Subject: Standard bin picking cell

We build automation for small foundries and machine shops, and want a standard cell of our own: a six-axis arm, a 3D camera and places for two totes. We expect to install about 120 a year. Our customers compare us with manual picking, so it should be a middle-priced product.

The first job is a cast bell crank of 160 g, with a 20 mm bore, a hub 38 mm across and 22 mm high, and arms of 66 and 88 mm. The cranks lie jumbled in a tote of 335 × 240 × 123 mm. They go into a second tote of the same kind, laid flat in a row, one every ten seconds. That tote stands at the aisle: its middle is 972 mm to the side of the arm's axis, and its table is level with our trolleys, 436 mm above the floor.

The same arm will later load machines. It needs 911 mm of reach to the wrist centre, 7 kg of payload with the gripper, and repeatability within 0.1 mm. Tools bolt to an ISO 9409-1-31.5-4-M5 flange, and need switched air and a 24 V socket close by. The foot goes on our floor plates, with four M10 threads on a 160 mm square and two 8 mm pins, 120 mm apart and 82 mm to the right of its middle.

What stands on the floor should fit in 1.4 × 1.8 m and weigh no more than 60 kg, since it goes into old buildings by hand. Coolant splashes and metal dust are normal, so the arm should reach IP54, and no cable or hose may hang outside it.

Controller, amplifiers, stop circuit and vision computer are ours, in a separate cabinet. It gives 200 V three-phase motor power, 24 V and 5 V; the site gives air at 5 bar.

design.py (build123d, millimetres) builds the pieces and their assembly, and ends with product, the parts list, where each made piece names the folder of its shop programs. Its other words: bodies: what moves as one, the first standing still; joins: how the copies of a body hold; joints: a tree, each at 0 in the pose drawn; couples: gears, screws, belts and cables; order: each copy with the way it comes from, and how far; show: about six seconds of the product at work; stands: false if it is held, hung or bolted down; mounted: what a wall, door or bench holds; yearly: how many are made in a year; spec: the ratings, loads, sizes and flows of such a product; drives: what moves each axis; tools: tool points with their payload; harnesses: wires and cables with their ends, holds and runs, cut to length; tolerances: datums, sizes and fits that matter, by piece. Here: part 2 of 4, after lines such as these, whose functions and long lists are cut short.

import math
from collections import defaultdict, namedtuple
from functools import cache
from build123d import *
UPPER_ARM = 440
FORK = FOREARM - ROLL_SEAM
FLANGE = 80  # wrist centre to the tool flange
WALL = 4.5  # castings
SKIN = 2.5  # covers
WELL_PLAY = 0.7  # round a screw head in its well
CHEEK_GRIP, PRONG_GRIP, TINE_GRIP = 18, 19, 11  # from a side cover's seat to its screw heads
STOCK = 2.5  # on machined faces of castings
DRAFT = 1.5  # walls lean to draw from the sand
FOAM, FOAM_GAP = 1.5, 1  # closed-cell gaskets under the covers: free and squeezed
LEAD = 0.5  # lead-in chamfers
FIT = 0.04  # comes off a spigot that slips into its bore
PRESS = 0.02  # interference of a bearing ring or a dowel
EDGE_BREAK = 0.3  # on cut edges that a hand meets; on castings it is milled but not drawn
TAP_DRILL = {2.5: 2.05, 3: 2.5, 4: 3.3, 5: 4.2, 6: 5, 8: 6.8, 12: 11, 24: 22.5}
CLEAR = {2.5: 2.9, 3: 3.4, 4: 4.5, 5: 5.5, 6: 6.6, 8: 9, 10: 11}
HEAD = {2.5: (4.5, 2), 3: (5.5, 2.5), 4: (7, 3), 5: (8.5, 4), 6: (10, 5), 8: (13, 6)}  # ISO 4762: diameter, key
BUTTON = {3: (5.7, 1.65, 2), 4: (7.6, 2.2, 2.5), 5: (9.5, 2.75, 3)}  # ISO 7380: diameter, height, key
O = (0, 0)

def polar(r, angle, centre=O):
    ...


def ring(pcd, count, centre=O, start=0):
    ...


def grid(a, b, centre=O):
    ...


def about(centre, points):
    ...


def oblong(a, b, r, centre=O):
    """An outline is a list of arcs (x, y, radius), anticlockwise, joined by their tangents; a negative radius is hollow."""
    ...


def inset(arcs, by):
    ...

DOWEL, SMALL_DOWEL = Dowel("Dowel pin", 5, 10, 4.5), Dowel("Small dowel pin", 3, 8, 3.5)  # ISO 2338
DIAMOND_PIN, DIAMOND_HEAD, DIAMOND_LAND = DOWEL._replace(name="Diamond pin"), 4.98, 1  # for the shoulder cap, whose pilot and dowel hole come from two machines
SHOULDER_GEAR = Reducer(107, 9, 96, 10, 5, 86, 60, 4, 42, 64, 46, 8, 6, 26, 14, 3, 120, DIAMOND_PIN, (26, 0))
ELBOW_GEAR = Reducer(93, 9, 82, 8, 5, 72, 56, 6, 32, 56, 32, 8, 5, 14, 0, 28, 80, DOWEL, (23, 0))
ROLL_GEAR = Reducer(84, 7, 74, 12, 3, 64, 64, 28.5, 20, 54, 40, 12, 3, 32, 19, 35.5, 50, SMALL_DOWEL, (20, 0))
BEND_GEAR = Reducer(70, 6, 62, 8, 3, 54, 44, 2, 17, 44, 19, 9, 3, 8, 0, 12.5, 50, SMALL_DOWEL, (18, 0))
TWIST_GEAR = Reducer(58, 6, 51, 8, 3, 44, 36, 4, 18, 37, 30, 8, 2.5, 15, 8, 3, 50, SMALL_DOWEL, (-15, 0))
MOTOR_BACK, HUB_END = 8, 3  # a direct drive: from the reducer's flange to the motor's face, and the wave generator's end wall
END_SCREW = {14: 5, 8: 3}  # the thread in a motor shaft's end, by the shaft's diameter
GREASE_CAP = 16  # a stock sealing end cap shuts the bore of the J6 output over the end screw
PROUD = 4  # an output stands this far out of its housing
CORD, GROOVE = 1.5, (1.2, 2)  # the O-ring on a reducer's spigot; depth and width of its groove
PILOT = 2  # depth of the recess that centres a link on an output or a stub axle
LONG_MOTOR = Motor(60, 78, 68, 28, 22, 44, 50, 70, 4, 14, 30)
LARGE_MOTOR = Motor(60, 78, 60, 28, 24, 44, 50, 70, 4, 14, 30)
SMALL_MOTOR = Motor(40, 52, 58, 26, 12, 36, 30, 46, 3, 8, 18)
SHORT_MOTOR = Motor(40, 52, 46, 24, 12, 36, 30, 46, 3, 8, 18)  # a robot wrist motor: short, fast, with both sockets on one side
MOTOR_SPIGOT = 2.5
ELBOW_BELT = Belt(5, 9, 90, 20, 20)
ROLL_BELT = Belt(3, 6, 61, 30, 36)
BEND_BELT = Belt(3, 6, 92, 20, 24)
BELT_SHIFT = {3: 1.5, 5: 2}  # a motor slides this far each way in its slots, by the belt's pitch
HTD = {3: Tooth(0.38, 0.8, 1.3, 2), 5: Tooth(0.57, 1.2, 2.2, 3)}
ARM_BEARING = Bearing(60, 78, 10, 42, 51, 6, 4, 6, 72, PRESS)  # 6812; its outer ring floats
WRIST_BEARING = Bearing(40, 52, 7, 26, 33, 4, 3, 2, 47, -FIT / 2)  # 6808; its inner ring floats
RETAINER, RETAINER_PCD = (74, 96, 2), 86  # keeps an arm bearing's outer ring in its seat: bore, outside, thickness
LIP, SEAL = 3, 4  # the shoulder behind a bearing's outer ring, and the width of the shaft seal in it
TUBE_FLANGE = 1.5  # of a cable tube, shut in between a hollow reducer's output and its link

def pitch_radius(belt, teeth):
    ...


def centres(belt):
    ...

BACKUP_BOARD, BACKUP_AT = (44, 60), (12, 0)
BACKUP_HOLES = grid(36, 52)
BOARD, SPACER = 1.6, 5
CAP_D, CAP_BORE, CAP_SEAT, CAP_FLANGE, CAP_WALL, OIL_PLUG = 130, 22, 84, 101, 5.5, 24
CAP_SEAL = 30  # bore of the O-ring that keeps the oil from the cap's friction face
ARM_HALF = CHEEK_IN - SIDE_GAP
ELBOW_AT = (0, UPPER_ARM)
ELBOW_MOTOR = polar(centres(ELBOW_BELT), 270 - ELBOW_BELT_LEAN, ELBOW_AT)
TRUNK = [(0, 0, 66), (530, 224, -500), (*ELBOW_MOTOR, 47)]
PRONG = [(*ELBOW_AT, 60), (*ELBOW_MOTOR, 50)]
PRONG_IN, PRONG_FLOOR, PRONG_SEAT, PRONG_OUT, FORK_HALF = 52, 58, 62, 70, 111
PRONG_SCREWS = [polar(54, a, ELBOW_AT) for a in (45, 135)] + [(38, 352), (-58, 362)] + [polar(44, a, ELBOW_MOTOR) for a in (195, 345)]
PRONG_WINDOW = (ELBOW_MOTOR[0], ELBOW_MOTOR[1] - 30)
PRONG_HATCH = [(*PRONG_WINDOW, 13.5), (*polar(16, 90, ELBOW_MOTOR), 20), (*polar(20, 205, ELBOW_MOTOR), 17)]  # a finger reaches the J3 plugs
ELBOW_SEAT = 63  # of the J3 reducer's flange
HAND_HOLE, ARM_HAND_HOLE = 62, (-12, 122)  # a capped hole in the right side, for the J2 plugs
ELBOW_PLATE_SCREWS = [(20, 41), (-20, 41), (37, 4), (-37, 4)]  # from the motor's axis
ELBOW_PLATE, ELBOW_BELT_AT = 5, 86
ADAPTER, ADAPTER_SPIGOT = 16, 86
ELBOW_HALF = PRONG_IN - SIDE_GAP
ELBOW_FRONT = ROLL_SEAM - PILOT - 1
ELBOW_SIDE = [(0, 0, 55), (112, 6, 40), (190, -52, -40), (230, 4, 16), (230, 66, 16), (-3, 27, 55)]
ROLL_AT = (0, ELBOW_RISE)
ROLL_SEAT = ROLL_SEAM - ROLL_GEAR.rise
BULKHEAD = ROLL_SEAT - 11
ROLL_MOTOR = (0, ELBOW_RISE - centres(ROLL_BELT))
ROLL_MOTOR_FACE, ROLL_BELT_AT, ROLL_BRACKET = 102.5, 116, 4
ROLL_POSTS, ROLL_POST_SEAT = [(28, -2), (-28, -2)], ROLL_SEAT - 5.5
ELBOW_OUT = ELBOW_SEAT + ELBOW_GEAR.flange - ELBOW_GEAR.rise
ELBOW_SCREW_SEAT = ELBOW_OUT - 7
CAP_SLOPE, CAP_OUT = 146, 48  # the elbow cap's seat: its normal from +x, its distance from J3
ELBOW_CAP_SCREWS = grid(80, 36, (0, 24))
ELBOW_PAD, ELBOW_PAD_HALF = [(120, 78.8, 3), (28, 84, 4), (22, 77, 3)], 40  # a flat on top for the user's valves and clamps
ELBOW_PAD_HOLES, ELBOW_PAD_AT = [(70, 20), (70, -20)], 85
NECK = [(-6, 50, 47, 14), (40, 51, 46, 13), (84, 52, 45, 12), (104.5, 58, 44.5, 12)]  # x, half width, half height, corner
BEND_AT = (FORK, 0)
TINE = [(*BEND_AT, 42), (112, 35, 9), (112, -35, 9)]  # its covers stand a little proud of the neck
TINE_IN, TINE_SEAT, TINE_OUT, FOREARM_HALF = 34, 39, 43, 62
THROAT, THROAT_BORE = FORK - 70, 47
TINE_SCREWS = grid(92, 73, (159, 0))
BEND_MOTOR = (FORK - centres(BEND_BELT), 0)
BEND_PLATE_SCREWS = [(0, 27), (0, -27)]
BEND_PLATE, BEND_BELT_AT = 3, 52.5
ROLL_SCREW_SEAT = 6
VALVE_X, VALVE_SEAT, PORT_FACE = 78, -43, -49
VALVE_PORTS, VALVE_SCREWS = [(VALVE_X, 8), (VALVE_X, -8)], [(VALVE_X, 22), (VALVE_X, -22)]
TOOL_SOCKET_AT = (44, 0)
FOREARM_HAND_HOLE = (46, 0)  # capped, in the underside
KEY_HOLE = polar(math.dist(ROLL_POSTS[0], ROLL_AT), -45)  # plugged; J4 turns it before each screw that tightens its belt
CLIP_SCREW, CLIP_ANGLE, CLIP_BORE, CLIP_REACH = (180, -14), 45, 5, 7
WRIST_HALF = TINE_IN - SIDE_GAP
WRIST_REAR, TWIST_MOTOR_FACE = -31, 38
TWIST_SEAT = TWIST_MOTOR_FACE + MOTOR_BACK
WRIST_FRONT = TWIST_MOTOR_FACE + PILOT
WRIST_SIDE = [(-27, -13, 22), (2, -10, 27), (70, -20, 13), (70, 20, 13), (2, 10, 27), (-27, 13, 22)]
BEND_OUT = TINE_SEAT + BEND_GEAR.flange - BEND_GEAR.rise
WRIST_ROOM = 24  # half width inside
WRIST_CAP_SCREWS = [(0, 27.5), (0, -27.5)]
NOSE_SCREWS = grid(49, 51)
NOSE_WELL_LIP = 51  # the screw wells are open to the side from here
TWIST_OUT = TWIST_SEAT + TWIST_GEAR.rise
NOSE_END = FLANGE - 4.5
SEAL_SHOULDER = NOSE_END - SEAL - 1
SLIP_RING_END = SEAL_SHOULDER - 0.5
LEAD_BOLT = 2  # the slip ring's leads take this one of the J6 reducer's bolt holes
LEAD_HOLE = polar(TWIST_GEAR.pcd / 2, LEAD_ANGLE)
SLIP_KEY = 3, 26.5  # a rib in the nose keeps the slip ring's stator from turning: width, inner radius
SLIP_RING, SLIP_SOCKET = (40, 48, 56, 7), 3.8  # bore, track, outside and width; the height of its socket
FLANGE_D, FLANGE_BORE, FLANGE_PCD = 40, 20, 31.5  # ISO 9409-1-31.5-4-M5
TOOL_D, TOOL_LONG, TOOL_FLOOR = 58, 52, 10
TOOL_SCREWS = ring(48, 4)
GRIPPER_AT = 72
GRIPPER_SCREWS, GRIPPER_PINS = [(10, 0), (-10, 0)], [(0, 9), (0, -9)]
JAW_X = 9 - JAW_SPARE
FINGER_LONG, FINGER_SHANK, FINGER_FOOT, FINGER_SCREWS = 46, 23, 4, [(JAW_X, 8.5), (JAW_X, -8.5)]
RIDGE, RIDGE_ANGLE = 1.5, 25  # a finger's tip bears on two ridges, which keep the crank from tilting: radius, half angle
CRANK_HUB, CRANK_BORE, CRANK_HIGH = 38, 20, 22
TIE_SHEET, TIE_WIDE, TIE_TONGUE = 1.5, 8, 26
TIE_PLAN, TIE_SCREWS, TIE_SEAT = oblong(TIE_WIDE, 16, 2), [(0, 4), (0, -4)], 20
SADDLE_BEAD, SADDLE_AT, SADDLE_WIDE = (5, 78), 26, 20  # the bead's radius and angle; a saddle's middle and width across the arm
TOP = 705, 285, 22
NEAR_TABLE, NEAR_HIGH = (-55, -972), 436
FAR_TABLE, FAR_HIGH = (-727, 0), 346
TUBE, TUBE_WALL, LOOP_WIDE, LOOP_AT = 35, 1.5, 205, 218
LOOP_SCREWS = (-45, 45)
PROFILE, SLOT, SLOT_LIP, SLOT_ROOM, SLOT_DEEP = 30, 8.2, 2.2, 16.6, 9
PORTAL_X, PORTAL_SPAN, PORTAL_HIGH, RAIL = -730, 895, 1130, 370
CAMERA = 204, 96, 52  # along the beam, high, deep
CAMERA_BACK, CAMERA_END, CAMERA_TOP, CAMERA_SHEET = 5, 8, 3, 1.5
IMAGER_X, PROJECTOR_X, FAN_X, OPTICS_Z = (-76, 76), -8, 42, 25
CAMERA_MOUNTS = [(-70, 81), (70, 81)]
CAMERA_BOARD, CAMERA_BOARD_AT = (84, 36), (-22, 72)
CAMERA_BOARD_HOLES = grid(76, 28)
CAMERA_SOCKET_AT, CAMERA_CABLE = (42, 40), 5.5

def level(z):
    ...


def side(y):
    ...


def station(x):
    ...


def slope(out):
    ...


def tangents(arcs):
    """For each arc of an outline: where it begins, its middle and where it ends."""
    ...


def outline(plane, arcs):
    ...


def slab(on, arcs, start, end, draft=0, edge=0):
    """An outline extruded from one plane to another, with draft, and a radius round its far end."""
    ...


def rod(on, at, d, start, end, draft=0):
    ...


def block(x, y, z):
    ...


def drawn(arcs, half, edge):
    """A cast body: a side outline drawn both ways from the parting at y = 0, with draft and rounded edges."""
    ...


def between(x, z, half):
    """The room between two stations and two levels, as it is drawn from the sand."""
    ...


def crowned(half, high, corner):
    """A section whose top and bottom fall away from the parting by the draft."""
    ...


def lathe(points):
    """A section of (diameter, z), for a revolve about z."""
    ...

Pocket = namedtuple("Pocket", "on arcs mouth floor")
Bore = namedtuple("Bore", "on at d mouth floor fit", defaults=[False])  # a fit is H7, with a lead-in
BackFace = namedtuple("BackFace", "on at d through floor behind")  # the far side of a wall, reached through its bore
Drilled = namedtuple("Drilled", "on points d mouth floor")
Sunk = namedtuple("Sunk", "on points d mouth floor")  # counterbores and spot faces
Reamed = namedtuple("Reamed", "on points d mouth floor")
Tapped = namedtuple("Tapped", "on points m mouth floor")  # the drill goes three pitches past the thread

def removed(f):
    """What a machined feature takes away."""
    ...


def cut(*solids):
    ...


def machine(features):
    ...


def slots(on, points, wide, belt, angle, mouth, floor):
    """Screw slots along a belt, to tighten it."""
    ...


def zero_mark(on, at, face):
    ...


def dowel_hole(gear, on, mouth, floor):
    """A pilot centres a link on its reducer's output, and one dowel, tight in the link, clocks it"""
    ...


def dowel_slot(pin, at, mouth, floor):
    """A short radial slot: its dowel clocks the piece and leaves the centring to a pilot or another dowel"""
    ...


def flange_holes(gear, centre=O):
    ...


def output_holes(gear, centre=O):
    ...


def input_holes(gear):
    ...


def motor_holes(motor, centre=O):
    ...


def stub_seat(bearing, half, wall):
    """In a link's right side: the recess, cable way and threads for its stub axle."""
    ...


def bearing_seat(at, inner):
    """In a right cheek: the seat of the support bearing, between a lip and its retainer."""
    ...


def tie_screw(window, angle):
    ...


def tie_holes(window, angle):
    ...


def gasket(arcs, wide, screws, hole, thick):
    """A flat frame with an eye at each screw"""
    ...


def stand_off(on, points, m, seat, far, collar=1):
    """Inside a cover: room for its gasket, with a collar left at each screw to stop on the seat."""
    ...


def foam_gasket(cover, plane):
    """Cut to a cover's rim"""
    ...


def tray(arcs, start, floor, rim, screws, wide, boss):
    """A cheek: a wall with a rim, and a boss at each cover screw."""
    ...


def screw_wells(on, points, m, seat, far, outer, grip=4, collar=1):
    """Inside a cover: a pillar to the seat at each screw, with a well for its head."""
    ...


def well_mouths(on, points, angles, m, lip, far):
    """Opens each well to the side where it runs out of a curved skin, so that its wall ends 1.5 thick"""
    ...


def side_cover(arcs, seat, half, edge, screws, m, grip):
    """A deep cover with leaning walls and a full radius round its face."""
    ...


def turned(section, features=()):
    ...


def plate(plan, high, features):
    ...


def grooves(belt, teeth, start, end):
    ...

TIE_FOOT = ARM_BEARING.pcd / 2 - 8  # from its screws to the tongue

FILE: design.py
def make_tie_bracket():
    """Reaches from the rim of a bore to its middle; the harness is padded with tape and tied to the tongue"""
    with BuildPart() as bracket:
        with BuildSketch(Plane.XZ) as edge_on:
            Polygon((-TIE_WIDE / 2, 0), (TIE_FOOT, 0), (TIE_FOOT, -TIE_TONGUE), (TIE_FOOT + TIE_SHEET, -TIE_TONGUE), (TIE_FOOT + TIE_SHEET, TIE_SHEET), (-TIE_WIDE / 2, TIE_SHEET), align=None)
            fillet(edge_on.vertices().sort_by_distance((TIE_FOOT, 0))[0], TIE_SHEET)
            fillet(edge_on.vertices().sort_by_distance((TIE_FOOT + TIE_SHEET, TIE_SHEET))[0], 2 * TIE_SHEET)
        extrude(amount=TIE_WIDE / 2, both=True)
        add(slab(level, TIE_PLAN, 0, TIE_SHEET))
        machine([Drilled(level, TIE_SCREWS, CLEAR[3], TIE_SHEET, 0)])
    return bracket.part


# ================================================================ upper arm
MOTOR_WINDOW = oblong(LARGE_MOTOR.frame + 2, LARGE_MOTOR.frame + 2 + 2 * BELT_SHIFT[ELBOW_BELT.pitch], 6.5, ELBOW_MOTOR)


def saddle_bead():
    return drawn([(*polar(TRUNK[2][2], SADDLE_BEAD[1], ELBOW_MOTOR), SADDLE_BEAD[0])], PRONG_IN + 1, 0)


@cache
def arm_form():
    with BuildPart() as form:
        add(drawn(TRUNK, ARM_HALF - 1, 9))
        add(saddle_bead())
        for s in (1, -1):
            prong, recess = tray(PRONG, s * PRONG_IN, s * PRONG_FLOOR, s * PRONG_OUT, PRONG_SCREWS, 5.5, 10)
            add(prong)
            cut(recess)
        add(rod(side, O, SHOULDER_GEAR.od + 1, ARM_HALF - 3, ARM_HALF + STOCK, DRAFT))
        add(rod(side, O, ARM_BEARING.od, 3 - ARM_HALF, -ARM_HALF - STOCK, DRAFT))
        add(rod(side, ELBOW_AT, ELBOW_GEAR.od, PRONG_IN, ELBOW_SEAT + STOCK, DRAFT))
        add(rod(side, ELBOW_AT, RETAINER[1], -PRONG_IN, -PRONG_IN - LIP - ARM_BEARING.width - STOCK, DRAFT))
        add([rod(side, p, 11, PRONG_IN + 2, PRONG_SEAT + 2, DRAFT) for p in about(ELBOW_MOTOR, ELBOW_PLATE_SCREWS)])
        add(rod(side, tie_screw(PRONG_WINDOW, 25), TIE_SEAT - 1, -PRONG_IN - 2, -PRONG_SEAT - 6, DRAFT))
    return form.part


@cache
def arm_core():
    """The room in the trunk, and the cored openings"""
    with BuildPart() as core:
        add(drawn(inset(TRUNK, WALL), ARM_HALF - 1 - WALL, 5))
        cut(*[slab(side, inset(PRONG, -2), s * PRONG_IN, s * PRONG_OUT) for s in (1, -1)])
        cut(rod(side, O, SHOULDER_GEAR.od + 4, ARM_HALF, ARM_HALF - 11, 8), rod(side, O, 70, -ARM_HALF, 10 - ARM_HALF, 15))
        add(rod(side, O, ADAPTER_SPIGOT - 2 * STOCK, 0, ARM_HALF + 30))
        add(rod(side, O, ARM_BEARING.stub_bore - 2 * STOCK, 0, -ARM_HALF - 30))
        add(slab(side, inset(MOTOR_WINDOW, STOCK), 40, PRONG_OUT + 25))
        add(rod(side, ARM_HAND_HOLE, HAND_HOLE - 2 * STOCK, 0, -ARM_HALF - 30))
        add(slab(side, PRONG_HATCH, -40, -PRONG_OUT - 25))
        add(rod(side, ELBOW_AT, ELBOW_GEAR.body - 2 * STOCK, 0, PRONG_OUT + 25))
    return core.part


ARM_CUTS = [
    *[cuts for s in (1, -1) for cuts in (Pocket(side, inset(PRONG, -8), s * (PRONG_OUT + 4), s * PRONG_OUT), Tapped(side, PRONG_SCREWS, 3, s * PRONG_OUT, s * (PRONG_OUT - 8)))],
    Bore(side, O, SHOULDER_GEAR.od + 6, ARM_HALF + 8, ARM_HALF),
    Bore(side, O, ADAPTER_SPIGOT, ARM_HALF, ARM_HALF - 12, True),
    Tapped(side, flange_holes(SHOULDER_GEAR), 5, ARM_HALF, ARM_HALF - 12),
    Bore(side, ELBOW_AT, ELBOW_GEAR.od + 2, PRONG_OUT, ELBOW_SEAT),
    Bore(side, ELBOW_AT, ELBOW_GEAR.body, ELBOW_SEAT, PRONG_IN - 1, True),
    Tapped(side, flange_holes(ELBOW_GEAR, ELBOW_AT), 5, ELBOW_SEAT, PRONG_IN - 1),
    Pocket(side, MOTOR_WINDOW, PRONG_OUT, PRONG_IN - 1),
    Sunk(side, about(ELBOW_MOTOR, ELBOW_PLATE_SCREWS), 12, PRONG_OUT, PRONG_SEAT),
    Tapped(side, about(ELBOW_MOTOR, ELBOW_PLATE_SCREWS), 4, PRONG_SEAT, PRONG_SEAT - 8),
    *stub_seat(ARM_BEARING, ARM_HALF, 10),
    *bearing_seat(ELBOW_AT, PRONG_IN),
    Bore(side, ARM_HAND_HOLE, HAND_HOLE, 1 - ARM_HALF, WALL + 2 - ARM_HALF, True),
    Sunk(side, [tie_screw(PRONG_WINDOW, 25)], TIE_SEAT, -PRONG_OUT, -PRONG_SEAT - 4),
    Tapped(side, tie_holes(PRONG_WINDOW, 25), 3, -PRONG_SEAT - 4, -PRONG_SEAT + 3),
]
ARM_MARKS = [zero_mark(side, (0, 93), ARM_HALF - 1), zero_mark(level, (0, PRONG_IN + 4), UPPER_ARM + PRONG[0][2])]


def make_upper_arm():
    with BuildPart() as arm:
        add(arm_form())
        cut(arm_core())
        machine(ARM_CUTS + ARM_MARKS)
    return arm.part


def make_left_elbow_cover():
    return side_cover(PRONG, PRONG_OUT, FORK_HALF, 16, PRONG_SCREWS, 3, PRONG_GRIP)


def make_right_elbow_cover():
    return side_cover(PRONG, -PRONG_OUT, -FORK_HALF, 16, PRONG_SCREWS, 3, PRONG_GRIP)


def make_elbow_gasket():
    return foam_gasket(make_left_elbow_cover(), side(PRONG_OUT + FOAM_GAP))


ELBOW_PLATE_PLAN = [(24, -24, 6), (36.5, 3, 6), (24, 41, 7), (-24, 41, 7), (-36.5, 3, 6), (-24, -24, 6)]
ELBOW_PLATE_CUTS = [Bore(level, O, LARGE_MOTOR.pilot, 0, ELBOW_PLATE, True), Drilled(level, motor_holes(LARGE_MOTOR), CLEAR[4], 0, ELBOW_PLATE),
                    *slots(level, ELBOW_PLATE_SCREWS, CLEAR[4], ELBOW_BELT, 90, 0, ELBOW_PLATE)]


def make_elbow_motor_plate():
    """It slides on its slots to tighten the belt"""
    return plate(ELBOW_PLATE_PLAN, ELBOW_PLATE, ELBOW_PLATE_CUTS)


# ================================================================ elbow housing
@cache
def elbow_body(wall=0):
    return drawn(inset(ELBOW_SIDE, wall), ELBOW_HALF - 0.5 - wall, 13 - wall)


def behind_seat(out):
    return slab(slope, oblong(300, 300, 0), CAP_OUT + out, 150)


@cache
def elbow_form():
    with BuildPart() as form:
        add([elbow_body(), drawn(ELBOW_PAD, ELBOW_PAD_HALF, 1.5)])
        seat_ends = [polar(along, CAP_SLOPE - 90, polar(CAP_OUT, CAP_SLOPE)) for along in (110, -110)]
        add(drawn([(*p, 3) for p in ((ELBOW_FRONT, -100), (ELBOW_FRONT, 120), *seat_ends)], 60, 0), mode=Mode.INTERSECT)  # stock and draft on both end faces
        add([rod(side, O, ARM_BEARING.od, s * (ELBOW_HALF - 3), s * (ELBOW_HALF + STOCK), DRAFT) for s in (1, -1)])
    return form.part


@cache
def elbow_core():
    """The motor room, the bulkhead's opening and the room for the J4 reducer"""
    with BuildPart() as core:
        add([elbow_body(WALL), drawn([(x + WALL, z - WALL, r) for x, z, r in ELBOW_PAD], ELBOW_PAD_HALF - WALL, 0)])
        cut(block((BULKHEAD - 2, 300), (-80, 80), (-80, 120)), behind_seat(-8))
        cut(*[rod(level, p, 14, ELBOW_PAD_AT, ELBOW_PAD_AT - 11, 10) for p in ELBOW_PAD_HOLES])
        cut(rod(side, O, ELBOW_GEAR.body + 24, ELBOW_HALF, ELBOW_SCREW_SEAT - 2, 40), rod(side, O, 70, -ELBOW_HALF, 10 - ELBOW_HALF, 15))
        add(slab(slope, oblong(70, 70, 8, (0, 25)), CAP_OUT - 12, CAP_OUT + 30))
        add(rod(station, ROLL_AT, ROLL_GEAR.body - 2 * STOCK, BULKHEAD - 10, ROLL_SEAT + 5))
        add(rod(station, ROLL_AT, ROLL_GEAR.od - 4, ROLL_SEAT + STOCK, ELBOW_FRONT + 35))
        add(rod(side, O, ARM_BEARING.stub_bore - 2 * STOCK, 0, -ELBOW_HALF - 25))
    return core.part


ELBOW_CUTS = [
    Bore(side, O, ARM_BEARING.od + 2, ELBOW_HALF + 5, ELBOW_HALF),
    Bore(side, O, ELBOW_GEAR.body + 2, ELBOW_HALF, ELBOW_OUT + PROUD - 1),
    Bore(side, O, ELBOW_GEAR.out_d, ELBOW_OUT + PROUD - 1, ELBOW_OUT, True),
    dowel_hole(ELBOW_GEAR, side, ELBOW_OUT, ELBOW_OUT - 5.5),
    Drilled(side, output_holes(ELBOW_GEAR), CLEAR[5], ELBOW_OUT, ELBOW_SCREW_SEAT - 3),
    *stub_seat(ARM_BEARING, ELBOW_HALF, 10),
    Bore(side, O, ARM_BEARING.stub_bore - 0.5, ELBOW_SCREW_SEAT - 3, ELBOW_SCREW_SEAT),
    Pocket(station, oblong(170, 170, 35, ROLL_AT), ELBOW_FRONT + 5, ELBOW_FRONT),
    Bore(station, ROLL_AT, ROLL_GEAR.od + 1, ELBOW_FRONT, ROLL_SEAT),
    Bore(station, ROLL_AT, ROLL_GEAR.body, ROLL_SEAT, BULKHEAD - 3, True),
    Tapped(station, flange_holes(ROLL_GEAR, ROLL_AT), 3, ROLL_SEAT, ROLL_SEAT - 10),
    *slots(station, ROLL_POSTS, 10, ROLL_BELT, 90, ELBOW_FRONT, ROLL_POST_SEAT),
    *slots(station, ROLL_POSTS, 6, ROLL_BELT, 90, ROLL_POST_SEAT, BULKHEAD - 3),
    Pocket(slope, oblong(170, 170, 35, (0, 27)), CAP_OUT + 5, CAP_OUT),
    Tapped(slope, ELBOW_CAP_SCREWS, 3, CAP_OUT, CAP_OUT - 7),
]
ELBOW_MARKS = [zero_mark(side, (0, PRONG[0][2] + 4), ELBOW_HALF - 0.5), zero_mark(level, (ELBOW_FRONT - 5, 0), sum(ELBOW_SIDE[-1][1:]))]
ELBOW_PAD_CUTS = [Tapped(level, ELBOW_PAD_HOLES, 4, ELBOW_PAD_AT + 1, ELBOW_PAD_AT - 6)]


def make_elbow_housing():
    with BuildPart() as housing:
        add(elbow_form())
        cut(elbow_core())
        machine(ELBOW_CUTS + ELBOW_MARKS + ELBOW_PAD_CUTS)
    return housing.part


def make_elbow_cap():
    with BuildPart() as cap:
        add(elbow_body() & behind_seat(0))
        cut(elbow_body(SKIN))
        screw_wells(slope, ELBOW_CAP_SCREWS, 3, CAP_OUT, CAP_OUT + 40, elbow_body(1), 6)
    return cap.part


def make_elbow_cap_gasket():
    return gasket(oblong(2 * ELBOW_HALF - 1, 91.5, 17, (0, 19.3)), 6, ELBOW_CAP_SCREWS, CLEAR[3] + 2, FOAM)


ROLL_BRACKET_HIGH = BULKHEAD - 2 - ROLL_MOTOR_FACE
ROLL_POST_AT = [(x, z - ROLL_MOTOR[1]) for x, z in ROLL_POSTS]
ROLL_BRACKET_PLAN = [(16, -16, 4.5), (*ROLL_POST_AT[0], 5.5), (16, 16, 4.5), (-16, 16, 4.5), (*ROLL_POST_AT[1], 5.5), (-16, -16, 4.5)]
ROLL_BRACKET_CUTS = [
    Pocket(level, oblong(45, 70, 10), ROLL_BRACKET_HIGH, ROLL_BRACKET),
    Pocket(level, oblong(100, 30, 10, (0, -17)), ROLL_BRACKET_HIGH, ROLL_BRACKET),
    Tapped(level, ROLL_POST_AT, 5, ROLL_BRACKET_HIGH, ROLL_BRACKET_HIGH - 10),
    Bore(level, O, SMALL_MOTOR.pilot, 0, ROLL_BRACKET, True),
    Drilled(level, motor_holes(SMALL_MOTOR), CLEAR[3], 0, ROLL_BRACKET),
]


def make_roll_motor_bracket():
    return plate(ROLL_BRACKET_PLAN, ROLL_BRACKET_HIGH, ROLL_BRACKET_CUTS)


# ================================================================ forearm
BEND_WINDOW = oblong(SMALL_MOTOR.frame + 2 + 2 * BELT_SHIFT[BEND_BELT.pitch], SMALL_MOTOR.frame + 2, 5.5, BEND_MOTOR)


def neck(wall=0, rows=NECK):
    return Solid.make_loft([outline(station(x), crowned(half - wall, high - wall, corner - wall)) for x, half, high, corner in rows], ruled=True)


@cache
def fork_gap():
    return slab(level, oblong(200, 2 * TINE_IN, 8, (THROAT + 100, 0)), -80, 80)


@cache
def forearm_form():
    with BuildPart() as form:
        add(neck() & between((-PILOT - 3, NECK[-1][0] - 0.5), (-60, 60), 70))
        add(drawn([(*BEND_AT, 42.7), (90, 38, 6), (90, -38, 6)], TINE_OUT + STOCK, 0))
        for s in (1, -1):
            cut(tray(TINE, s * TINE_IN, s * (TINE_SEAT + (1.5 if s > 0 else 0)), s * TINE_OUT, TINE_SCREWS, 5.5, 11)[1])
        add(rod(side, BEND_AT, WRIST_BEARING.od + 11, -TINE_IN, -TINE_OUT - 2, DRAFT))
    return form.part


@cache
def forearm_core():
    """The room for valve and motor, the fork's gap and the cored openings"""
    with BuildPart() as core:
        add(neck(WALL, [(ROLL_SCREW_SEAT + 2, *NECK[0][1:]), *NECK[1:3], (98, 56, *NECK[3][2:])]))
        cut(block((VALVE_X - 12, VALVE_X + 12), (-60, VALVE_SEAT), (-28, 28)))  # pad for the valve
        add(slab(station, oblong(2 * TINE_IN, 76, 8), 90, THROAT - WALL))
        add(rod(station, O, 25, 20, -35))
        add(slab(side, inset(BEND_WINDOW, 2), 20, TINE_OUT + 25))
        add(slab(side, [(*p, 10) for p in about(BEND_MOTOR, [(17, -19), (17, 19), (2, 27), (-17, 19), (-17, -19)])], -20, -TINE_OUT - 25))
        add(fork_gap())
        add(rod(side, BEND_AT, WRIST_BEARING.od - 10, -TINE_OUT - 25, TINE_OUT + 25))
    return core.part


TINE_REBATE = [(310, -65, 10), (310, 65, 10), (113, 65, 10), (113, -65, 10)]
FOREARM_CUTS = [
    *[cuts for s in (1, -1) for cuts in (Pocket(side, TINE_REBATE, s * FOREARM_HALF, s * TINE_OUT), Tapped(side, TINE_SCREWS, 3, s * TINE_OUT, s * (TINE_OUT - 6)))],
    Bore(side, BEND_AT, BEND_GEAR.od + 1, TINE_OUT, TINE_SEAT),
    Bore(side, BEND_AT, BEND_GEAR.body, TINE_SEAT, TINE_IN - 1, True),
    Pocket(side, [(*p, 7) for p in about(BEND_MOTOR, [(0, -28), (18, -18), (18, 18), (0, 28), (-18, 18), (-18, -18)])], TINE_OUT, TINE_SEAT),
    Pocket(side, BEND_WINDOW, TINE_SEAT, TINE_IN - 1),
    Tapped(side, flange_holes(BEND_GEAR, BEND_AT) + about(BEND_MOTOR, BEND_PLATE_SCREWS), 3, TINE_SEAT, TINE_IN - 1),
    Bore(side, BEND_AT, WRIST_BEARING.seal, -TINE_OUT, 1 - TINE_IN),
    Bore(side, BEND_AT, WRIST_BEARING.od - PRESS, -TINE_OUT, -TINE_IN - LIP, True),
    Tapped(side, [CLIP_SCREW], 3, -TINE_SEAT, 1 - TINE_IN),
    Sunk(side, VALVE_SCREWS, 8, PORT_FACE - 4, PORT_FACE),
    Sunk(side, [TOOL_SOCKET_AT], 20, PORT_FACE - 4, PORT_FACE),
    Drilled(side, VALVE_SCREWS, CLEAR[3], PORT_FACE, VALVE_SEAT + 1),
    Drilled(side, VALVE_PORTS, 11, PORT_FACE - 3, VALVE_SEAT + 1),
    Tapped(side, [TOOL_SOCKET_AT], 12, PORT_FACE, PORT_FACE + 6),
    Pocket(station, oblong(170, 170, 35), -PILOT - 5, -PILOT),
    Bore(station, O, ROLL_GEAR.out_d, -PILOT, 0, True),
    Bore(station, O, 33.5, 0, TUBE_FLANGE),
    Bore(station, O, 30, TUBE_FLANGE, ROLL_SCREW_SEAT + 3, True),
    BackFace(station, O, 48, 30, ROLL_SCREW_SEAT, ROLL_SCREW_SEAT + 4),
    Drilled(station, output_holes(ROLL_GEAR), CLEAR[3], 0, ROLL_SCREW_SEAT),
    Bore(station, O, THROAT_BORE, THROAT + 1, THROAT - WALL - 1),  # lets a driver reach the J4 output screws
    dowel_hole(ROLL_GEAR, station, 0, ROLL_SCREW_SEAT),
    Tapped(station, [KEY_HOLE], 6, -PILOT, ROLL_SCREW_SEAT + 3),
    Bore(level, FOREARM_HAND_HOLE, HAND_HOLE, -NECK[0][2], WALL + 3 - NECK[1][2], True),
]
FOREARM_MARKS = [zero_mark(level, (3, 0), NECK[0][2]), zero_mark(level, (FORK, TINE_IN + 4), TINE[0][2] - 0.3)]


def make_forearm():
    with BuildPart() as forearm:
        add(forearm_form())
        cut(forearm_core())
        machine(FOREARM_CUTS + FOREARM_MARKS)
    return forearm.part


def make_left_forearm_cover():
    return side_cover(TINE, TINE_OUT, FOREARM_HALF, 7, TINE_SCREWS, 3, TINE_GRIP)


def make_right_forearm_cover():
    return side_cover(TINE, -TINE_OUT, -FOREARM_HALF, 7, TINE_SCREWS, 3, TINE_GRIP)


def make_forearm_gasket():
    return foam_gasket(make_left_forearm_cover(), side(TINE_OUT + FOAM_GAP))


BEND_PLATE_PLAN = [(0, -27, 5.5), (17, -17, 5), (17, 17, 5), (0, 27, 5.5), (-17, 17, 5), (-17, -17, 5)]
BEND_PLATE_CUTS = [Bore(level, O, SMALL_MOTOR.pilot, 0, BEND_PLATE, True), Drilled(level, motor_holes(SMALL_MOTOR), CLEAR[3], 0, BEND_PLATE),
                   *slots(level, BEND_PLATE_SCREWS, CLEAR[3], BEND_BELT, 0, 0, BEND_PLATE)]


def make_bend_motor_plate():
    return plate(BEND_PLATE_PLAN, BEND_PLATE, BEND_PLATE_CUTS)


# ================================================================ wrist
@cache
def wrist_shape(wall=0):
    return drawn(inset(WRIST_SIDE, wall), WRIST_HALF - 0.5 - wall, 8 - wall)


@cache
def wrist_form():
    with BuildPart() as form:
        add(wrist_shape() & between((WRIST_REAR - STOCK, WRIST_FRONT + STOCK), (-50, 50), 50))
        add([rod(side, O, d, s * (WRIST_HALF - 3), s * (WRIST_HALF + 2), DRAFT) for s, d in ((1, BEND_GEAR.body + 1.5), (-1, WRIST_BEARING.od))])
    return form.part


@cache
def wrist_core():
    """The J6 motor's room"""
    with BuildPart() as core:
        add(slab(station, oblong(2 * WRIST_ROOM - 1.5, 59, 8, (-0.75, 0)), WRIST_REAR + 8, TWIST_MOTOR_FACE - 9, edge=2.5))
        add(slab(station, oblong(43, 44, 7), WRIST_REAR - 30, 0))
        add(slab(station, oblong(37, 37, 6), 0, WRIST_FRONT + 30))
    return core.part


TWIST_SCREWS = [p for k, p in enumerate(flange_holes(TWIST_GEAR)) if k != LEAD_BOLT]

WRIST_CUTS = [
    Bore(side, O, BEND_GEAR.body + 2, WRIST_HALF + 4, BEND_OUT + PROUD - 1),
    Bore(side, O, BEND_GEAR.out_d, BEND_OUT + PROUD - 1, BEND_OUT, True),
    Drilled(side, output_holes(BEND_GEAR), CLEAR[3], BEND_OUT, WRIST_ROOM - 2),
    dowel_hole(BEND_GEAR, side, BEND_OUT, WRIST_ROOM - 3),
    *stub_seat(WRIST_BEARING, WRIST_HALF, WRIST_HALF - WRIST_ROOM),
    Bore(side, O, WRIST_BEARING.stub_bore - 0.5, WRIST_ROOM - 2, WRIST_ROOM),
    Pocket(station, oblong(140, 140, 35), WRIST_FRONT + 5, WRIST_FRONT),
    Bore(station, O, TWIST_GEAR.od, WRIST_FRONT, TWIST_MOTOR_FACE, True),
    Pocket(station, oblong(SHORT_MOTOR.frame + 1, SHORT_MOTOR.frame + 1, 5.5), TWIST_MOTOR_FACE, TWIST_MOTOR_FACE - 10),
    Drilled(station, [LEAD_HOLE], CLEAR[3], TWIST_MOTOR_FACE, TWIST_MOTOR_FACE - 10),
    Tapped(station, TWIST_SCREWS, 3, TWIST_MOTOR_FACE, TWIST_MOTOR_FACE - 7),
    Tapped(station, NOSE_SCREWS, 3, WRIST_FRONT, WRIST_FRONT - 7),
    Pocket(station, oblong(140, 140, 35), WRIST_REAR - 5, WRIST_REAR),
    Tapped(station, WRIST_CAP_SCREWS, 3, WRIST_REAR, WRIST_REAR + 9),
]
WRIST_MARKS = [zero_mark(level, (0, 20), 36.4)]


def make_wrist_body():
    with BuildPart() as wrist:
        add(wrist_form())
        cut(wrist_core())
        machine(WRIST_CUTS + WRIST_MARKS)
    return wrist.part


TWIST_ADAPTER = TWIST_SEAT - TWIST_MOTOR_FACE
TWIST_WEB = TWIST_ADAPTER - TWIST_GEAR.depth - 0.5
TWIST_ADAPTER_SECTION = [(TWIST_GEAR.under + 1, TWIST_ADAPTER), (TWIST_GEAR.od - 1, TWIST_ADAPTER), (TWIST_GEAR.od - FIT, TWIST_ADAPTER - LEAD), (TWIST_GEAR.od - FIT, LEAD), (TWIST_GEAR.od - 1, 0),
                         (SHORT_MOTOR.pilot + 1, 0), (SHORT_MOTOR.pilot, LEAD), (SHORT_MOTOR.pilot, TWIST_WEB), (TWIST_GEAR.under, TWIST_WEB), (TWIST_GEAR.under, TWIST_ADAPTER - LEAD)]
TWIST_ADAPTER_CUTS = [Sunk(level, motor_holes(SHORT_MOTOR), 6, TWIST_ADAPTER, TWIST_ADAPTER - 3.5), Drilled(level, motor_holes(SHORT_MOTOR) + flange_holes(TWIST_GEAR), CLEAR[3], TWIST_ADAPTER, 0)]


def make_twist_adapter():
    """Joins the J6 motor and its reducer as one cartridge"""
    return turned(TWIST_ADAPTER_SECTION, TWIST_ADAPTER_CUTS)


def make_wrist_cap():
    with BuildPart() as cap:
        add(wrist_shape() & block((-80, WRIST_REAR), (-50, 50), (-50, 50)))
        cut(wrist_shape(SKIN))
        screw_wells(station, WRIST_CAP_SCREWS, 3, WRIST_REAR, -60, wrist_shape(1))
    return cap.part


def make_wrist_nose():
    """Covers the J6 reducer and the slip ring; it centres on the twist adapter and carries the flange's seal."""
    with BuildPart() as nose:
        add(Solid.make_loft([outline(station(x), oblong(wide, high, r)) for x, wide, high, r in ((WRIST_FRONT, 63, 69, 9), (TWIST_SEAT + 12, 63, 66, 18), (NOSE_END, 62, 62, 30))]))
        machine([Bore(station, O, TWIST_GEAR.od + 0.2, WRIST_FRONT + FOAM_GAP, TWIST_SEAT, True), Bore(station, O, TWIST_GEAR.od + 0.6, TWIST_SEAT, SEAL_SHOULDER),
                 Bore(station, O, FLANGE_D + 2, NOSE_END, SEAL_SHOULDER), Bore(station, O, WRIST_BEARING.seal - 0.2, NOSE_END, NOSE_END - SEAL, True)])
        add(block((SLIP_RING_END - SLIP_RING[3], SEAL_SHOULDER), (-SLIP_KEY[0] / 2, SLIP_KEY[0] / 2), (-SLIP_KEY[1], -TWIST_GEAR.od / 2 - 1)))
        stand_off(station, NOSE_SCREWS, 3, WRIST_FRONT, NOSE_END)
        machine([Drilled(station, NOSE_SCREWS, CLEAR[3], NOSE_END, WRIST_FRONT), Sunk(station, NOSE_SCREWS, HEAD[3][0] + WELL_PLAY, NOSE_END, WRIST_FRONT + 4),
                 *well_mouths(station, NOSE_SCREWS, (-45, 45, 135, 225), 3, NOSE_WELL_LIP, NOSE_END),
                 zero_mark(station, (27, 0), NOSE_END)])  # the J6 zero mark faces the dowel in the flange
    return nose.part


def make_wrist_cap_gasket():
    return gasket(oblong(2 * WRIST_HALF - 1, 68, 9), 4, WRIST_CAP_SCREWS, CLEAR[3] + 2, FOAM)


def make_nose_gasket():
    return foam_gasket(make_wrist_nose(), station(WRIST_FRONT + FOAM_GAP))


FLANGE_LONG = FLANGE - TWIST_OUT
FLANGE_SECTION = [(FLANGE_BORE + 1, 0), (FLANGE_D - 1, 0), (FLANGE_D - FIT, -LEAD), (FLANGE_D - FIT, -FLANGE_LONG - PILOT), (TWIST_GEAR.out_d + 0.6, -FLANGE_LONG - PILOT), (TWIST_GEAR.out_d, -FLANGE_LONG - PILOT + 0.3),
                  (TWIST_GEAR.out_d, -FLANGE_LONG), (FLANGE_BORE, -FLANGE_LONG), (FLANGE_BORE, -LEAD)]
SLIP_RING_AT = SLIP_RING_END - SLIP_RING[3] / 2 - FLANGE
FLANGE_CUTS = [
    Tapped(level, ring(FLANGE_PCD, 4, O, 45), 5, 0, -8),
    Reamed(level, [(FLANGE_PCD / 2, 0)], DOWEL.d, 0, -6),
    Sunk(level, output_holes(TWIST_GEAR), 5, 0, -8),
    Drilled(level, output_holes(TWIST_GEAR), CLEAR[2.5], -8, -FLANGE_LONG),
    Pocket(level, [(0, d / 2, 2.5) for d in (FLANGE_BORE - 4, FLANGE_D + 2)], -FLANGE_LONG - PILOT, SLIP_RING_AT + 2),  # the slip ring goes on from behind, with its leads in this slot
    dowel_hole(TWIST_GEAR, level, -FLANGE_LONG, 5 - FLANGE_LONG),
]


def make_tool_flange():
    return turned(FLANGE_SECTION, FLANGE_CUTS)


TOOL_SECTION = [(42, TOOL_LONG), (TOOL_D - 2, TOOL_LONG), (TOOL_D, TOOL_LONG - 1), (TOOL_D, TOOL_LONG - 14), (TOOL_D + 4, TOOL_LONG - 16), (TOOL_D + 4, -2.5), (TOOL_D + 2, -3.5), (FLANGE_D + 1, -3.5), (FLANGE_D, LEAD - 3.5), (FLANGE_D, 0),
                (18, 0), (18, TOOL_FLOOR), (41, TOOL_FLOOR), (41, TOOL_LONG - LEAD)]
TOOL_CUTS = [Tapped(level, TOOL_SCREWS, 3, TOOL_LONG, TOOL_LONG - 8), Drilled(level, ring(FLANGE_PCD, 4, O, 45), CLEAR[5], 0, TOOL_FLOOR), dowel_slot(DOWEL, (FLANGE_PCD / 2, 0), 0, DOWEL.proud + 1)]


def make_tool_adapter():
    return turned(TOOL_SECTION, TOOL_CUTS)


MOUNT_SECTION = [(10, GRIPPER_AT), (30, GRIPPER_AT), (34, GRIPPER_AT - 2), (34, TOOL_LONG + 4), (TOOL_D - 4, TOOL_LONG + 4), (TOOL_D - 2, TOOL_LONG + 3), (TOOL_D - 2, TOOL_LONG), (41 - FIT, TOOL_LONG), (41 - FIT, TOOL_LONG - 2.5), (40, TOOL_LONG - 3),
                 (27, TOOL_LONG - 3), (27, GRIPPER_AT - 6), (10, GRIPPER_AT - 6)]
MOUNT_CUTS = [Drilled(level, TOOL_SCREWS, CLEAR[3], TOOL_LONG + 4, TOOL_LONG), Drilled(level, GRIPPER_SCREWS, CLEAR[3], GRIPPER_AT, GRIPPER_AT - 6),
              Reamed(level, GRIPPER_PINS[:1], SMALL_DOWEL.d, GRIPPER_AT, GRIPPER_AT - 6), dowel_slot(SMALL_DOWEL, GRIPPER_PINS[1], GRIPPER_AT, GRIPPER_AT - SMALL_DOWEL.proud - 0.5)]


def make_gripper_mount():
    return turned(MOUNT_SECTION, MOUNT_CUTS)


RIDGES = [(*polar(CRANK_BORE / 2 - RIDGE, s * RIDGE_ANGLE), RIDGE) for s in (-1, 1)]
FINGER_TIERS = [(oblong(13, 24, 2, (JAW_X + 0.8, 0)), 0, FINGER_FOOT), (oblong(10, 10.4, 1, (JAW_X - 0.6, 0)), FINGER_FOOT, FINGER_SHANK),
                ([*RIDGES, (4, 3.6, RIDGE), (4, -3.6, RIDGE)], FINGER_SHANK, FINGER_LONG)]  # the tip opens against the crank's bore
FINGER_CUTS = [Drilled(level, FINGER_SCREWS, CLEAR[3], 0, FINGER_FOOT)]


def make_finger():
    with BuildPart() as finger:
        add([slab(level, *tier) for tier in FINGER_TIERS])
        machine(FINGER_CUTS)
    return finger.part


# ================================================================ tables
TOP_CUTS = [Drilled(level, [(s * LOOP_AT, y) for s in (1, -1) for y in LOOP_SCREWS], 3.5, 0, 18)]
TOP_PLAN = oblong(TOP[0], TOP[1], 2)


def make_table_top():
    return plate(TOP_PLAN, TOP[2], TOP_CUTS)


def mitred_tube(long, features=()):
    """Square tube along z, mitred at both ends; long is its longer side, at +x."""
    with BuildPart() as tube:
        with BuildSketch():
            RectangleRounded(TUBE, TUBE, 2 * TUBE_WALL)
            RectangleRounded(TUBE - 2 * TUBE_WALL, TUBE - 2 * TUBE_WALL, TUBE_WALL, mode=Mode.SUBTRACT)
        extrude(amount=long / 2, both=True)
        reach = (long - TUBE) / 2
        add(slab(side, [(TUBE, -reach - TUBE, 0), (TUBE, reach + TUBE, 0), (-TUBE, reach - TUBE, 0), (-TUBE, TUBE - reach, 0)], -TUBE, TUBE), mode=Mode.INTERSECT)
        machine(features)
    return tube.part


def make_long_leg():
    return mitred_tube(NEAR_HIGH - TOP[2])


def make_short_leg():
    return mitred_tube(FAR_HIGH - TOP[2])


def bar_holes(m, access):
    """Screw holes in the outer wall; those in the inner wall let the heads through"""
    return [Drilled(station, [(0, z) for z in LOOP_SCREWS], d, s * TUBE / 2, s * (TUBE / 2 - TUBE_WALL)) for s, d in ((1, CLEAR[m]), (-1, access))]


FOOT_BAR_CUTS, HEAD_BAR_CUTS = bar_holes(6, 12), bar_holes(5, 12)  # for floor anchors, and for the top


def make_foot_bar():
    return mitred_tube(LOOP_WIDE, FOOT_BAR_CUTS)


def make_head_bar():
    return mitred_tube(LOOP_WIDE, HEAD_BAR_CUTS)


# ================================================================ portal
def profile_section():
    """The 30 x 30 profile with 8 mm slots."""
    h, lip = PROFILE / 2, PROFILE / 2 - SLOT_LIP
    half = [(h - SLOT_DEEP, 4), (lip - 2.6, SLOT_ROOM / 2), (lip, SLOT_ROOM / 2), (lip, SLOT / 2), (h, SLOT / 2), (h, h - 2), polar(2, 30, (h - 2, h - 2))]
    face = [(x, -y) for x, y in half[::-1]] + half
    return [(x * c - y * s, x * s + y * c) for c, s in ((1, 0), (0, 1), (-1, 0), (0, -1)) for x, y in face]


def profile(long, features):
    with BuildPart() as bar:
        with BuildSketch():
            Polygon(*profile_section(), align=None)
            Circle(TAP_DRILL[8] / 2, mode=Mode.SUBTRACT)
        extrude(amount=long)
        chamfer([edge for end in bar.faces().filter_by(Axis.Z) for edge in end.outer_wire().edges()], EDGE_BREAK)  # the sawn ends, deburred by hand
        machine(features)
    return bar.part


def cross_bolt(at):
    return [Sunk(station, [(0, at)], 14, PROFILE / 2, PROFILE / 2 - SLOT_DEEP), Drilled(station, [(0, at)], CLEAR[8], PROFILE / 2, -PROFILE / 2)]


POST, BEAM = PORTAL_HIGH - PROFILE, PORTAL_SPAN - PROFILE
POST_CUTS = [Tapped(level, [O], 8, 0, 22), *cross_bolt(POST - PROFILE / 2)]
BEAM_CUTS = [Tapped(level, [O], 8, 0, 22), Tapped(level, [O], 8, BEAM, BEAM - 22)]
RAIL_CUTS = [*cross_bolt(RAIL / 2), Drilled(station, [(0, RAIL / 2 + at) for at in (-70, 150)], CLEAR[8], PROFILE / 2, -PROFILE / 2)]  # two floor anchors


def make_portal_post():
    return profile(POST, POST_CUTS)


def make_portal_beam():
    return profile(BEAM, BEAM_CUTS)


def make_foot_rail():
    return profile(RAIL, RAIL_CUTS)


# ================================================================ camera: x along the beam, y up, z away from the beam
CAMERA_WALL = CAMERA[1] - CAMERA_TOP
CAMERA_FRONT = CAMERA[2] - CAMERA_SHEET
END_X = [s * (CAMERA[0] - CAMERA_END) / 2 for s in (1, -1)]
END_BACK, END_EDGE, END_FRONT = (18, 52), (14, 40), 76  # screws in an end plate's edges
OPTICS_SCREWS = [(x + s * 9, 24) for x in (*IMAGER_X, PROJECTOR_X) for s in (1, -1)]
FAN_AT, TOP_AIR_HOLE = (FAN_X, 27), (-32, 27)
FAN_SCREWS = grid(24, 24, FAN_AT)
AIR_HOLES = [(x, 46) for x in range(-80, 21, 10)]  # the fan draws its air through these
BACK_PLAN = oblong(CAMERA[0], CAMERA_WALL, 1, (0, CAMERA_WALL / 2))
BACK_CUTS = [Drilled(level, [(x, y) for x in END_X for y in END_BACK] + OPTICS_SCREWS, CLEAR[3], CAMERA_BACK, 0), Drilled(level, CAMERA_MOUNTS, CLEAR[5], CAMERA_BACK, 0),
             Tapped(level, about(CAMERA_BOARD_AT, CAMERA_BOARD_HOLES), 3, CAMERA_BACK, -1), Tapped(level, [CAMERA_SOCKET_AT], 12, CAMERA_BACK, -2), Drilled(level, AIR_HOLES, CLEAR[5], CAMERA_BACK, 0)]
END_PLAN = [(CAMERA_WALL - 1, CAMERA_BACK + 1, 1), (CAMERA_WALL - 1, CAMERA_FRONT - 1, 1), (CAMERA_SHEET + 2, CAMERA_FRONT - 2, 2), (CAMERA_SHEET + 1, CAMERA_BACK + 1, 1)]
END_CUTS = [Tapped(side, [(y, CAMERA_END / 2) for y in END_BACK], 3, CAMERA_BACK, CAMERA_BACK + 7), Tapped(side, [(END_FRONT, CAMERA_END / 2)], 3, CAMERA_FRONT, CAMERA_FRONT - 7),
            *[Tapped(station, [(z, CAMERA_END / 2) for z in END_EDGE], 3, y, y + way) for y, way in ((CAMERA_SHEET, 7), (CAMERA_WALL, -7))]]
LID_PLAN = oblong(CAMERA[0], CAMERA[2], 1, (0, CAMERA[2] / 2))
LID_CUTS = [Bore(level, FAN_AT, 26, CAMERA_TOP, 0), Drilled(level, [(x, z) for x in END_X for z in END_EDGE] + FAN_SCREWS + [TOP_AIR_HOLE], CLEAR[3], CAMERA_TOP, 0)]
COVER_WINDOWS = [(x, OPTICS_Z, 18) for x in IMAGER_X] + [(PROJECTOR_X, OPTICS_Z, 23)] + [(x, z, CLEAR[3]) for x in END_X for z in END_EDGE]


def make_camera_back():
    """The stiff plate that carries the optics."""
    return plate(BACK_PLAN, CAMERA_BACK, BACK_CUTS)


def make_camera_end():
    return plate(END_PLAN, CAMERA_END, END_CUTS)


def make_camera_top():
    return plate(LID_PLAN, CAMERA_TOP, LID_CUTS)


def make_camera_cover():
    t = CAMERA_SHEET
    with BuildPart() as cover:
        with BuildSketch(Plane.YZ) as edge_on:
            Polygon((0, CAMERA_BACK), (t, CAMERA_BACK), (t, CAMERA_FRONT), (CAMERA_WALL, CAMERA_FRONT), (CAMERA_WALL, CAMERA[2]), (0, CAMERA[2]), align=None)
            fillet(edge_on.vertices().sort_by_distance((t, CAMERA_FRONT))[0], t)
            fillet(edge_on.vertices().sort_by_distance((0, CAMERA[2]))[0], 2 * t)
        extrude(amount=CAMERA[0] / 2, both=True)
        machine([Drilled(side, [(x, z)], d, 0, t) for x, z, d in COVER_WINDOWS] + [Drilled(level, [(x, END_FRONT) for x in END_X], CLEAR[3], CAMERA[2], CAMERA_FRONT)])
    return cover.part


def make_camera_board():
    return plate(oblong(*CAMERA_BOARD, 0), BOARD, [Drilled(level, CAMERA_BOARD_HOLES, 3.2, BOARD, 0)])


def make_backup_board():
    return plate(oblong(*BACKUP_BOARD, 0), BOARD, [Drilled(level, BACKUP_HOLES, 3.2, BOARD, 0)])


# ================================================================ bought parts
def hexagon(across, start, end):
    return slab(level, [(*p, 0) for p in ring(across / math.cos(math.pi / 6), 6)], start, end)


@cache
def make_cap_screw(m, long):
    d, key = HEAD[m]
    with BuildPart() as screw:
        revolve(lathe([(0, m), (d - m / 5, m), (d, 0.9 * m), (d, 0), (m, 0), (m, m / 8 - long), (0.75 * m, -long), (0, -long)]), Axis.Z)
        cut(hexagon(key, m, 0.45 * m))
    return screw.part


@cache
def make_button_screw(m, long):
    d, high, key = BUTTON[m]
    with BuildPart() as screw:
        revolve(lathe([(0, high), (0.45 * d, high), (0.85 * d, 0.5 * high), (d, 0.15 * high), (d, 0), (m, 0), (m, m / 8 - long), (0.75 * m, -long), (0, -long)]), Axis.Z)
        cut(hexagon(key, high, 0.3 * high))
    return screw.part


@cache
def make_set_screw(m, long):
    with BuildPart() as screw:
        add(rod(level, O, m, 0, -long))
        cut(hexagon(m / 2, 0, -0.4 * long))
    return screw.part


def sleeve(bore, od, long):
    return turned([(bore, 0), (od, 0), (od, long), (bore, long)])


def sealed_spigot(g):
    """The diameter that centres a reducer in its link, and the height of its O-ring."""
    return (g.under, -min(g.depth / 2, 5)) if g.bore else (g.body, g.flange + 2.5)


def make_o_ring(g):
    return Torus(sealed_spigot(g)[0] / 2 - GROOVE[0] + CORD / 2, CORD / 2)


def make_cap_o_ring():
    return Torus((CAP_SEAL + CORD) / 2, CORD / 2)


def make_vent():
    with BuildPart() as vent:
        add([rod(level, O, 12, -5, 0), hexagon(14, 0, 4)])
        machine([Drilled(level, [O], 6, -5, 2.5), Drilled(side, [(0, 2)], 2.5, -8, 8)])
    return vent.part


def make_shaft_seal(b):
    return turned([(b.bore + 1, 0), (b.seal + 0.1, 0), (b.seal + 0.1, SEAL), (b.seal - 2.5, SEAL), (b.seal - 2.5, 1), (b.bore + 2.5, 1), (b.bore + 1.5, SEAL - 0.5), (b.bore - FIT, SEAL - 1)])


def make_sealing_cap(bore):
    return turned([(0, 0), (bore + 0.6, 0), (bore + 0.6, -4), (bore - 3, -4), (bore - 3, -1.5), (0, -1.5)])


def make_oil_plug():
    with BuildPart() as plug:
        revolve(lathe([(0, 4), (OIL_PLUG + 5, 4), (OIL_PLUG + 5, 0), (OIL_PLUG, 0), (OIL_PLUG, -14), (0, -14)]), Axis.Z)
        cut(hexagon(12, 4, -3.5))
    return plug.part


def make_dowel(pin):
    return turned([(0, 0), (0.8 * pin.d, 0), (pin.d, pin.d / 10), (pin.d, pin.long - pin.d / 10), (0.8 * pin.d, pin.long), (0, pin.long)])


def make_diamond_pin():
    """Its head bears on two lands, across the line to the pilot, and is free along that line."""
    pin, r, land = DIAMOND_PIN, DIAMOND_HEAD / 2, DIAMOND_LAND / 2
    with BuildPart() as diamond:
        add(make_dowel(pin))
        with BuildSketch(level(pin.long)):
            Circle(pin.d)
            Circle(r, mode=Mode.SUBTRACT)
            Polygon((land, r), (0.8 * r, 0), (land, -r), (pin.d, -r), (pin.d, r), align=None)
            mirror(about=Plane.YZ)
        extrude(amount=-pin.proud, mode=Mode.SUBTRACT)
    return diamond.part


def make_cable_clip():
    eye = (CLIP_REACH, CLIP_BORE / 2 + 1)
    with BuildPart() as clip:
        add([rod(side, eye, CLIP_BORE + 2, -3.5, 3.5), block((-3.5, CLIP_REACH), (-3.5, 3.5), (0, 2))])
        machine([Drilled(side, [eye], CLIP_BORE, -3.5, 3.5), Drilled(level, [O], CLEAR[3], 2, 0)])
    return clip.part


def make_outer_ring(b):
    return sleeve((b.bore + b.od) / 2 - 2, b.od, b.width)


def make_inner_ring(b):
    return sleeve(b.bore, (b.bore + b.od) / 2 - 2.1, b.width)


def gear_neck(g):
    return g.bore + 5 if g.tail > g.depth and g.bore else g.shaft


def make_reducer_housing(g):
    top, neck_d = g.rise - PROUD, gear_neck(g) + 0.1
    section = [(neck_d, -g.depth), (g.under - 1, -g.depth), (g.under - FIT, LEAD - g.depth), (g.under - FIT, 0), (g.od, 0), (g.od, g.flange), (g.body - FIT, g.flange), (g.body - FIT, top - LEAD), (g.body - 1, top),
               (g.out_d + 0.1, top), (g.out_d + 0.1, g.flange), (neck_d, g.flange)]
    d, z = sealed_spigot(g)
    with BuildPart() as housing:
        revolve(lathe(section), Axis.Z)
        revolve(lathe(grid(4 * GROOVE[0], GROOVE[1], (d, z))), Axis.Z, mode=Mode.SUBTRACT)
        machine([Drilled(level, flange_holes(g), CLEAR[g.m], g.flange, 0)])
    return housing.part


def make_reducer_output(g):
    bore = gear_neck(g) + 0.5 if g.tail > g.depth and g.bore else 0
    with BuildPart() as output:
        revolve(lathe([(bore, g.flange + 0.1), (g.out_d - FIT, g.flange + 0.1), (g.out_d - FIT, g.rise - LEAD), (g.out_d - 1, g.rise), (bore, g.rise)]), Axis.Z)
        if g.tail < g.depth:  # room for the wave generator's hub and its screw
            cut(rod(level, O, GREASE_CAP if g is TWIST_GEAR else g.shaft + 0.5, 0, g.rise))
        machine([Drilled(level, output_holes(g), g.out_m, g.rise, g.rise - 2 * g.out_m), Drilled(level, [g.dowel_at], g.dowel.d, g.rise, g.rise - g.dowel.proud - 1)])
    return output.part


def flatted(d, start, end):
    """A shaft with a flat toward +x, for a set screw or a D bore."""
    return rod(level, O, d, start, end) - block((d / 2 - 1, d), (-d, d), (start, end))


def make_wave_generator(g, m=None):
    with BuildPart() as shaft:
        if not g.bore:
            add([flatted(g.shaft, -g.tail, -g.depth), rod(level, O, g.shaft, -g.depth, g.flange - 0.2)])
        elif g.tail < g.depth:
            tip = m.nose - MOTOR_BACK  # a screw draws the hub onto the motor shaft's end, and the flat drives it
            add(rod(level, O, g.shaft, -g.tail, tip + HUB_END))
            cut(flatted(g.bore + FIT, -g.tail, tip), rod(level, O, CLEAR[END_SCREW[m.shaft]], tip, tip + HUB_END))
        else:
            add([rod(level, O, g.shaft, -g.tail, -g.depth - 0.2), rod(level, O, gear_neck(g), -g.tail, g.rise - 1)])
            machine([Bore(level, O, g.bore, -g.tail, g.rise), Drilled(level, input_holes(g), 3, -g.tail, 6.4 - g.tail)])
    return shaft.part


def motor_sockets(m):
    """Mouths of the power and brake socket, and of the encoder's; on the short motor they lie either side of the J5 axis."""
    if m is SHORT_MOTOR:
        return (m.frame / 2, 0, 4.5 - TWIST_MOTOR_FACE), (m.frame / 2, 0, -4.5 - TWIST_MOTOR_FACE)
    return (m.frame / 2, 0, -m.stator - m.brake + 7), (m.cap / 2, 0, -m.stator - m.brake - 6)


def motor_part(m, body):
    power, encoder = motor_sockets(m)
    with BuildPart() as part:
        add(body)
        cut(rod(level, O, m.shaft + 0.1, 5, -m.stator - m.brake - 2), rod(level, O, m.frame / 2 + 1, -10, 6 - m.stator))
        cut(block((power[0] - 6, power[0] + 1), (-5.1, 5.1), (power[2] - 3.6, power[2] + 3.6)), block((encoder[0] - 3, encoder[0] + 1), (-4.6, 4.6), (encoder[2] - 2.2, encoder[2] + 2.2)))
        machine([Drilled(level, motor_holes(m), m.m, 0, -2 * m.m)])
    return part.part


def motor_frame(m, start, end):
    return slab(level, oblong(m.frame, m.frame, 0), start, end) & rod(level, O, m.corners, start, end)


def make_motor_stator(m):
    return motor_part(m, motor_frame(m, 0, -m.stator) + rod(level, O, m.pilot - FIT, 0, MOTOR_SPIGOT))


def make_motor_brake(m):
    return motor_part(m, motor_frame(m, -m.stator, -m.stator - m.brake))


def make_motor_encoder(m):
    return motor_part(m, slab(level, [(0, 0, m.cap / 2)], -m.stator - m.brake, -m.stator - m.brake - m.encoder, edge=4))


def make_motor_rotor(m):
    with BuildPart() as rotor:
        add([flatted(m.shaft, 4, m.nose), rod(level, O, m.shaft, 4, -m.stator - m.brake - 1), rod(level, O, m.frame / 2, -10.1, 6.1 - m.stator)])
        if m in (LONG_MOTOR, SHORT_MOTOR):
            cut(rod(level, O, END_SCREW[m.shaft], m.nose, m.nose - 2.5 * END_SCREW[m.shaft]))
    return rotor.part


def pulley_screw(belt):
    """A bought pulley's set screw: its thread, and its height above the belt's middle."""
    return (4, belt.width / 2 + 5.5) if belt.pitch == 5 else (3, 0)


def make_pulley(belt, teeth, bore, flanges=(1, -1)):
    r, half = pitch_radius(belt, teeth) - HTD[belt.pitch].land, belt.width / 2 + 0.8
    m, z = pulley_screw(belt)
    with BuildPart() as pulley:
        add(rod(level, O, 2 * r, -half, half))
        cut(*[removed(g)[0] for g in grooves(belt, teeth, -half, half)])
        add([rod(level, O, 2 * r + 4, s * half, s * (half + 1.2)) for s in flanges])
        if z:
            add(rod(level, O, bore + 12, half, z + 3.5))
        cut(rod(level, O, bore, -20, 20), rod(station, (0, z), m, 0, 40))
    return pulley.part


def make_belt(belt):
    """The motor's pulley turns about the origin, the reducer's lies along +x."""
    tooth, span = HTD[belt.pitch], centres(belt)
    line = [(0, 0, pitch_radius(belt, belt.driver)), (span, 0, pitch_radius(belt, belt.driven))]
    spans = tangents(inset(line, tooth.land + tooth.depth - tooth.groove / 2 - 0.15))
    teeth = [Vector(a) + (Vector(b) - Vector(a)).normalized() * belt.pitch * k for a, b in ((spans[0][2], spans[1][0]), (spans[1][2], spans[0][0])) for k in range(3, int(span / belt.pitch) - 1)]
    with BuildPart() as loop:
        add(slab(level, inset(line, -tooth.back), -belt.width / 2, belt.width / 2))
        cut(slab(level, inset(line, tooth.land), -belt.width / 2, belt.width / 2))
        add([rod(level, (p.X, p.Y), tooth.groove - 0.2, -belt.width / 2, belt.width / 2) for p in teeth])
    return loop.part
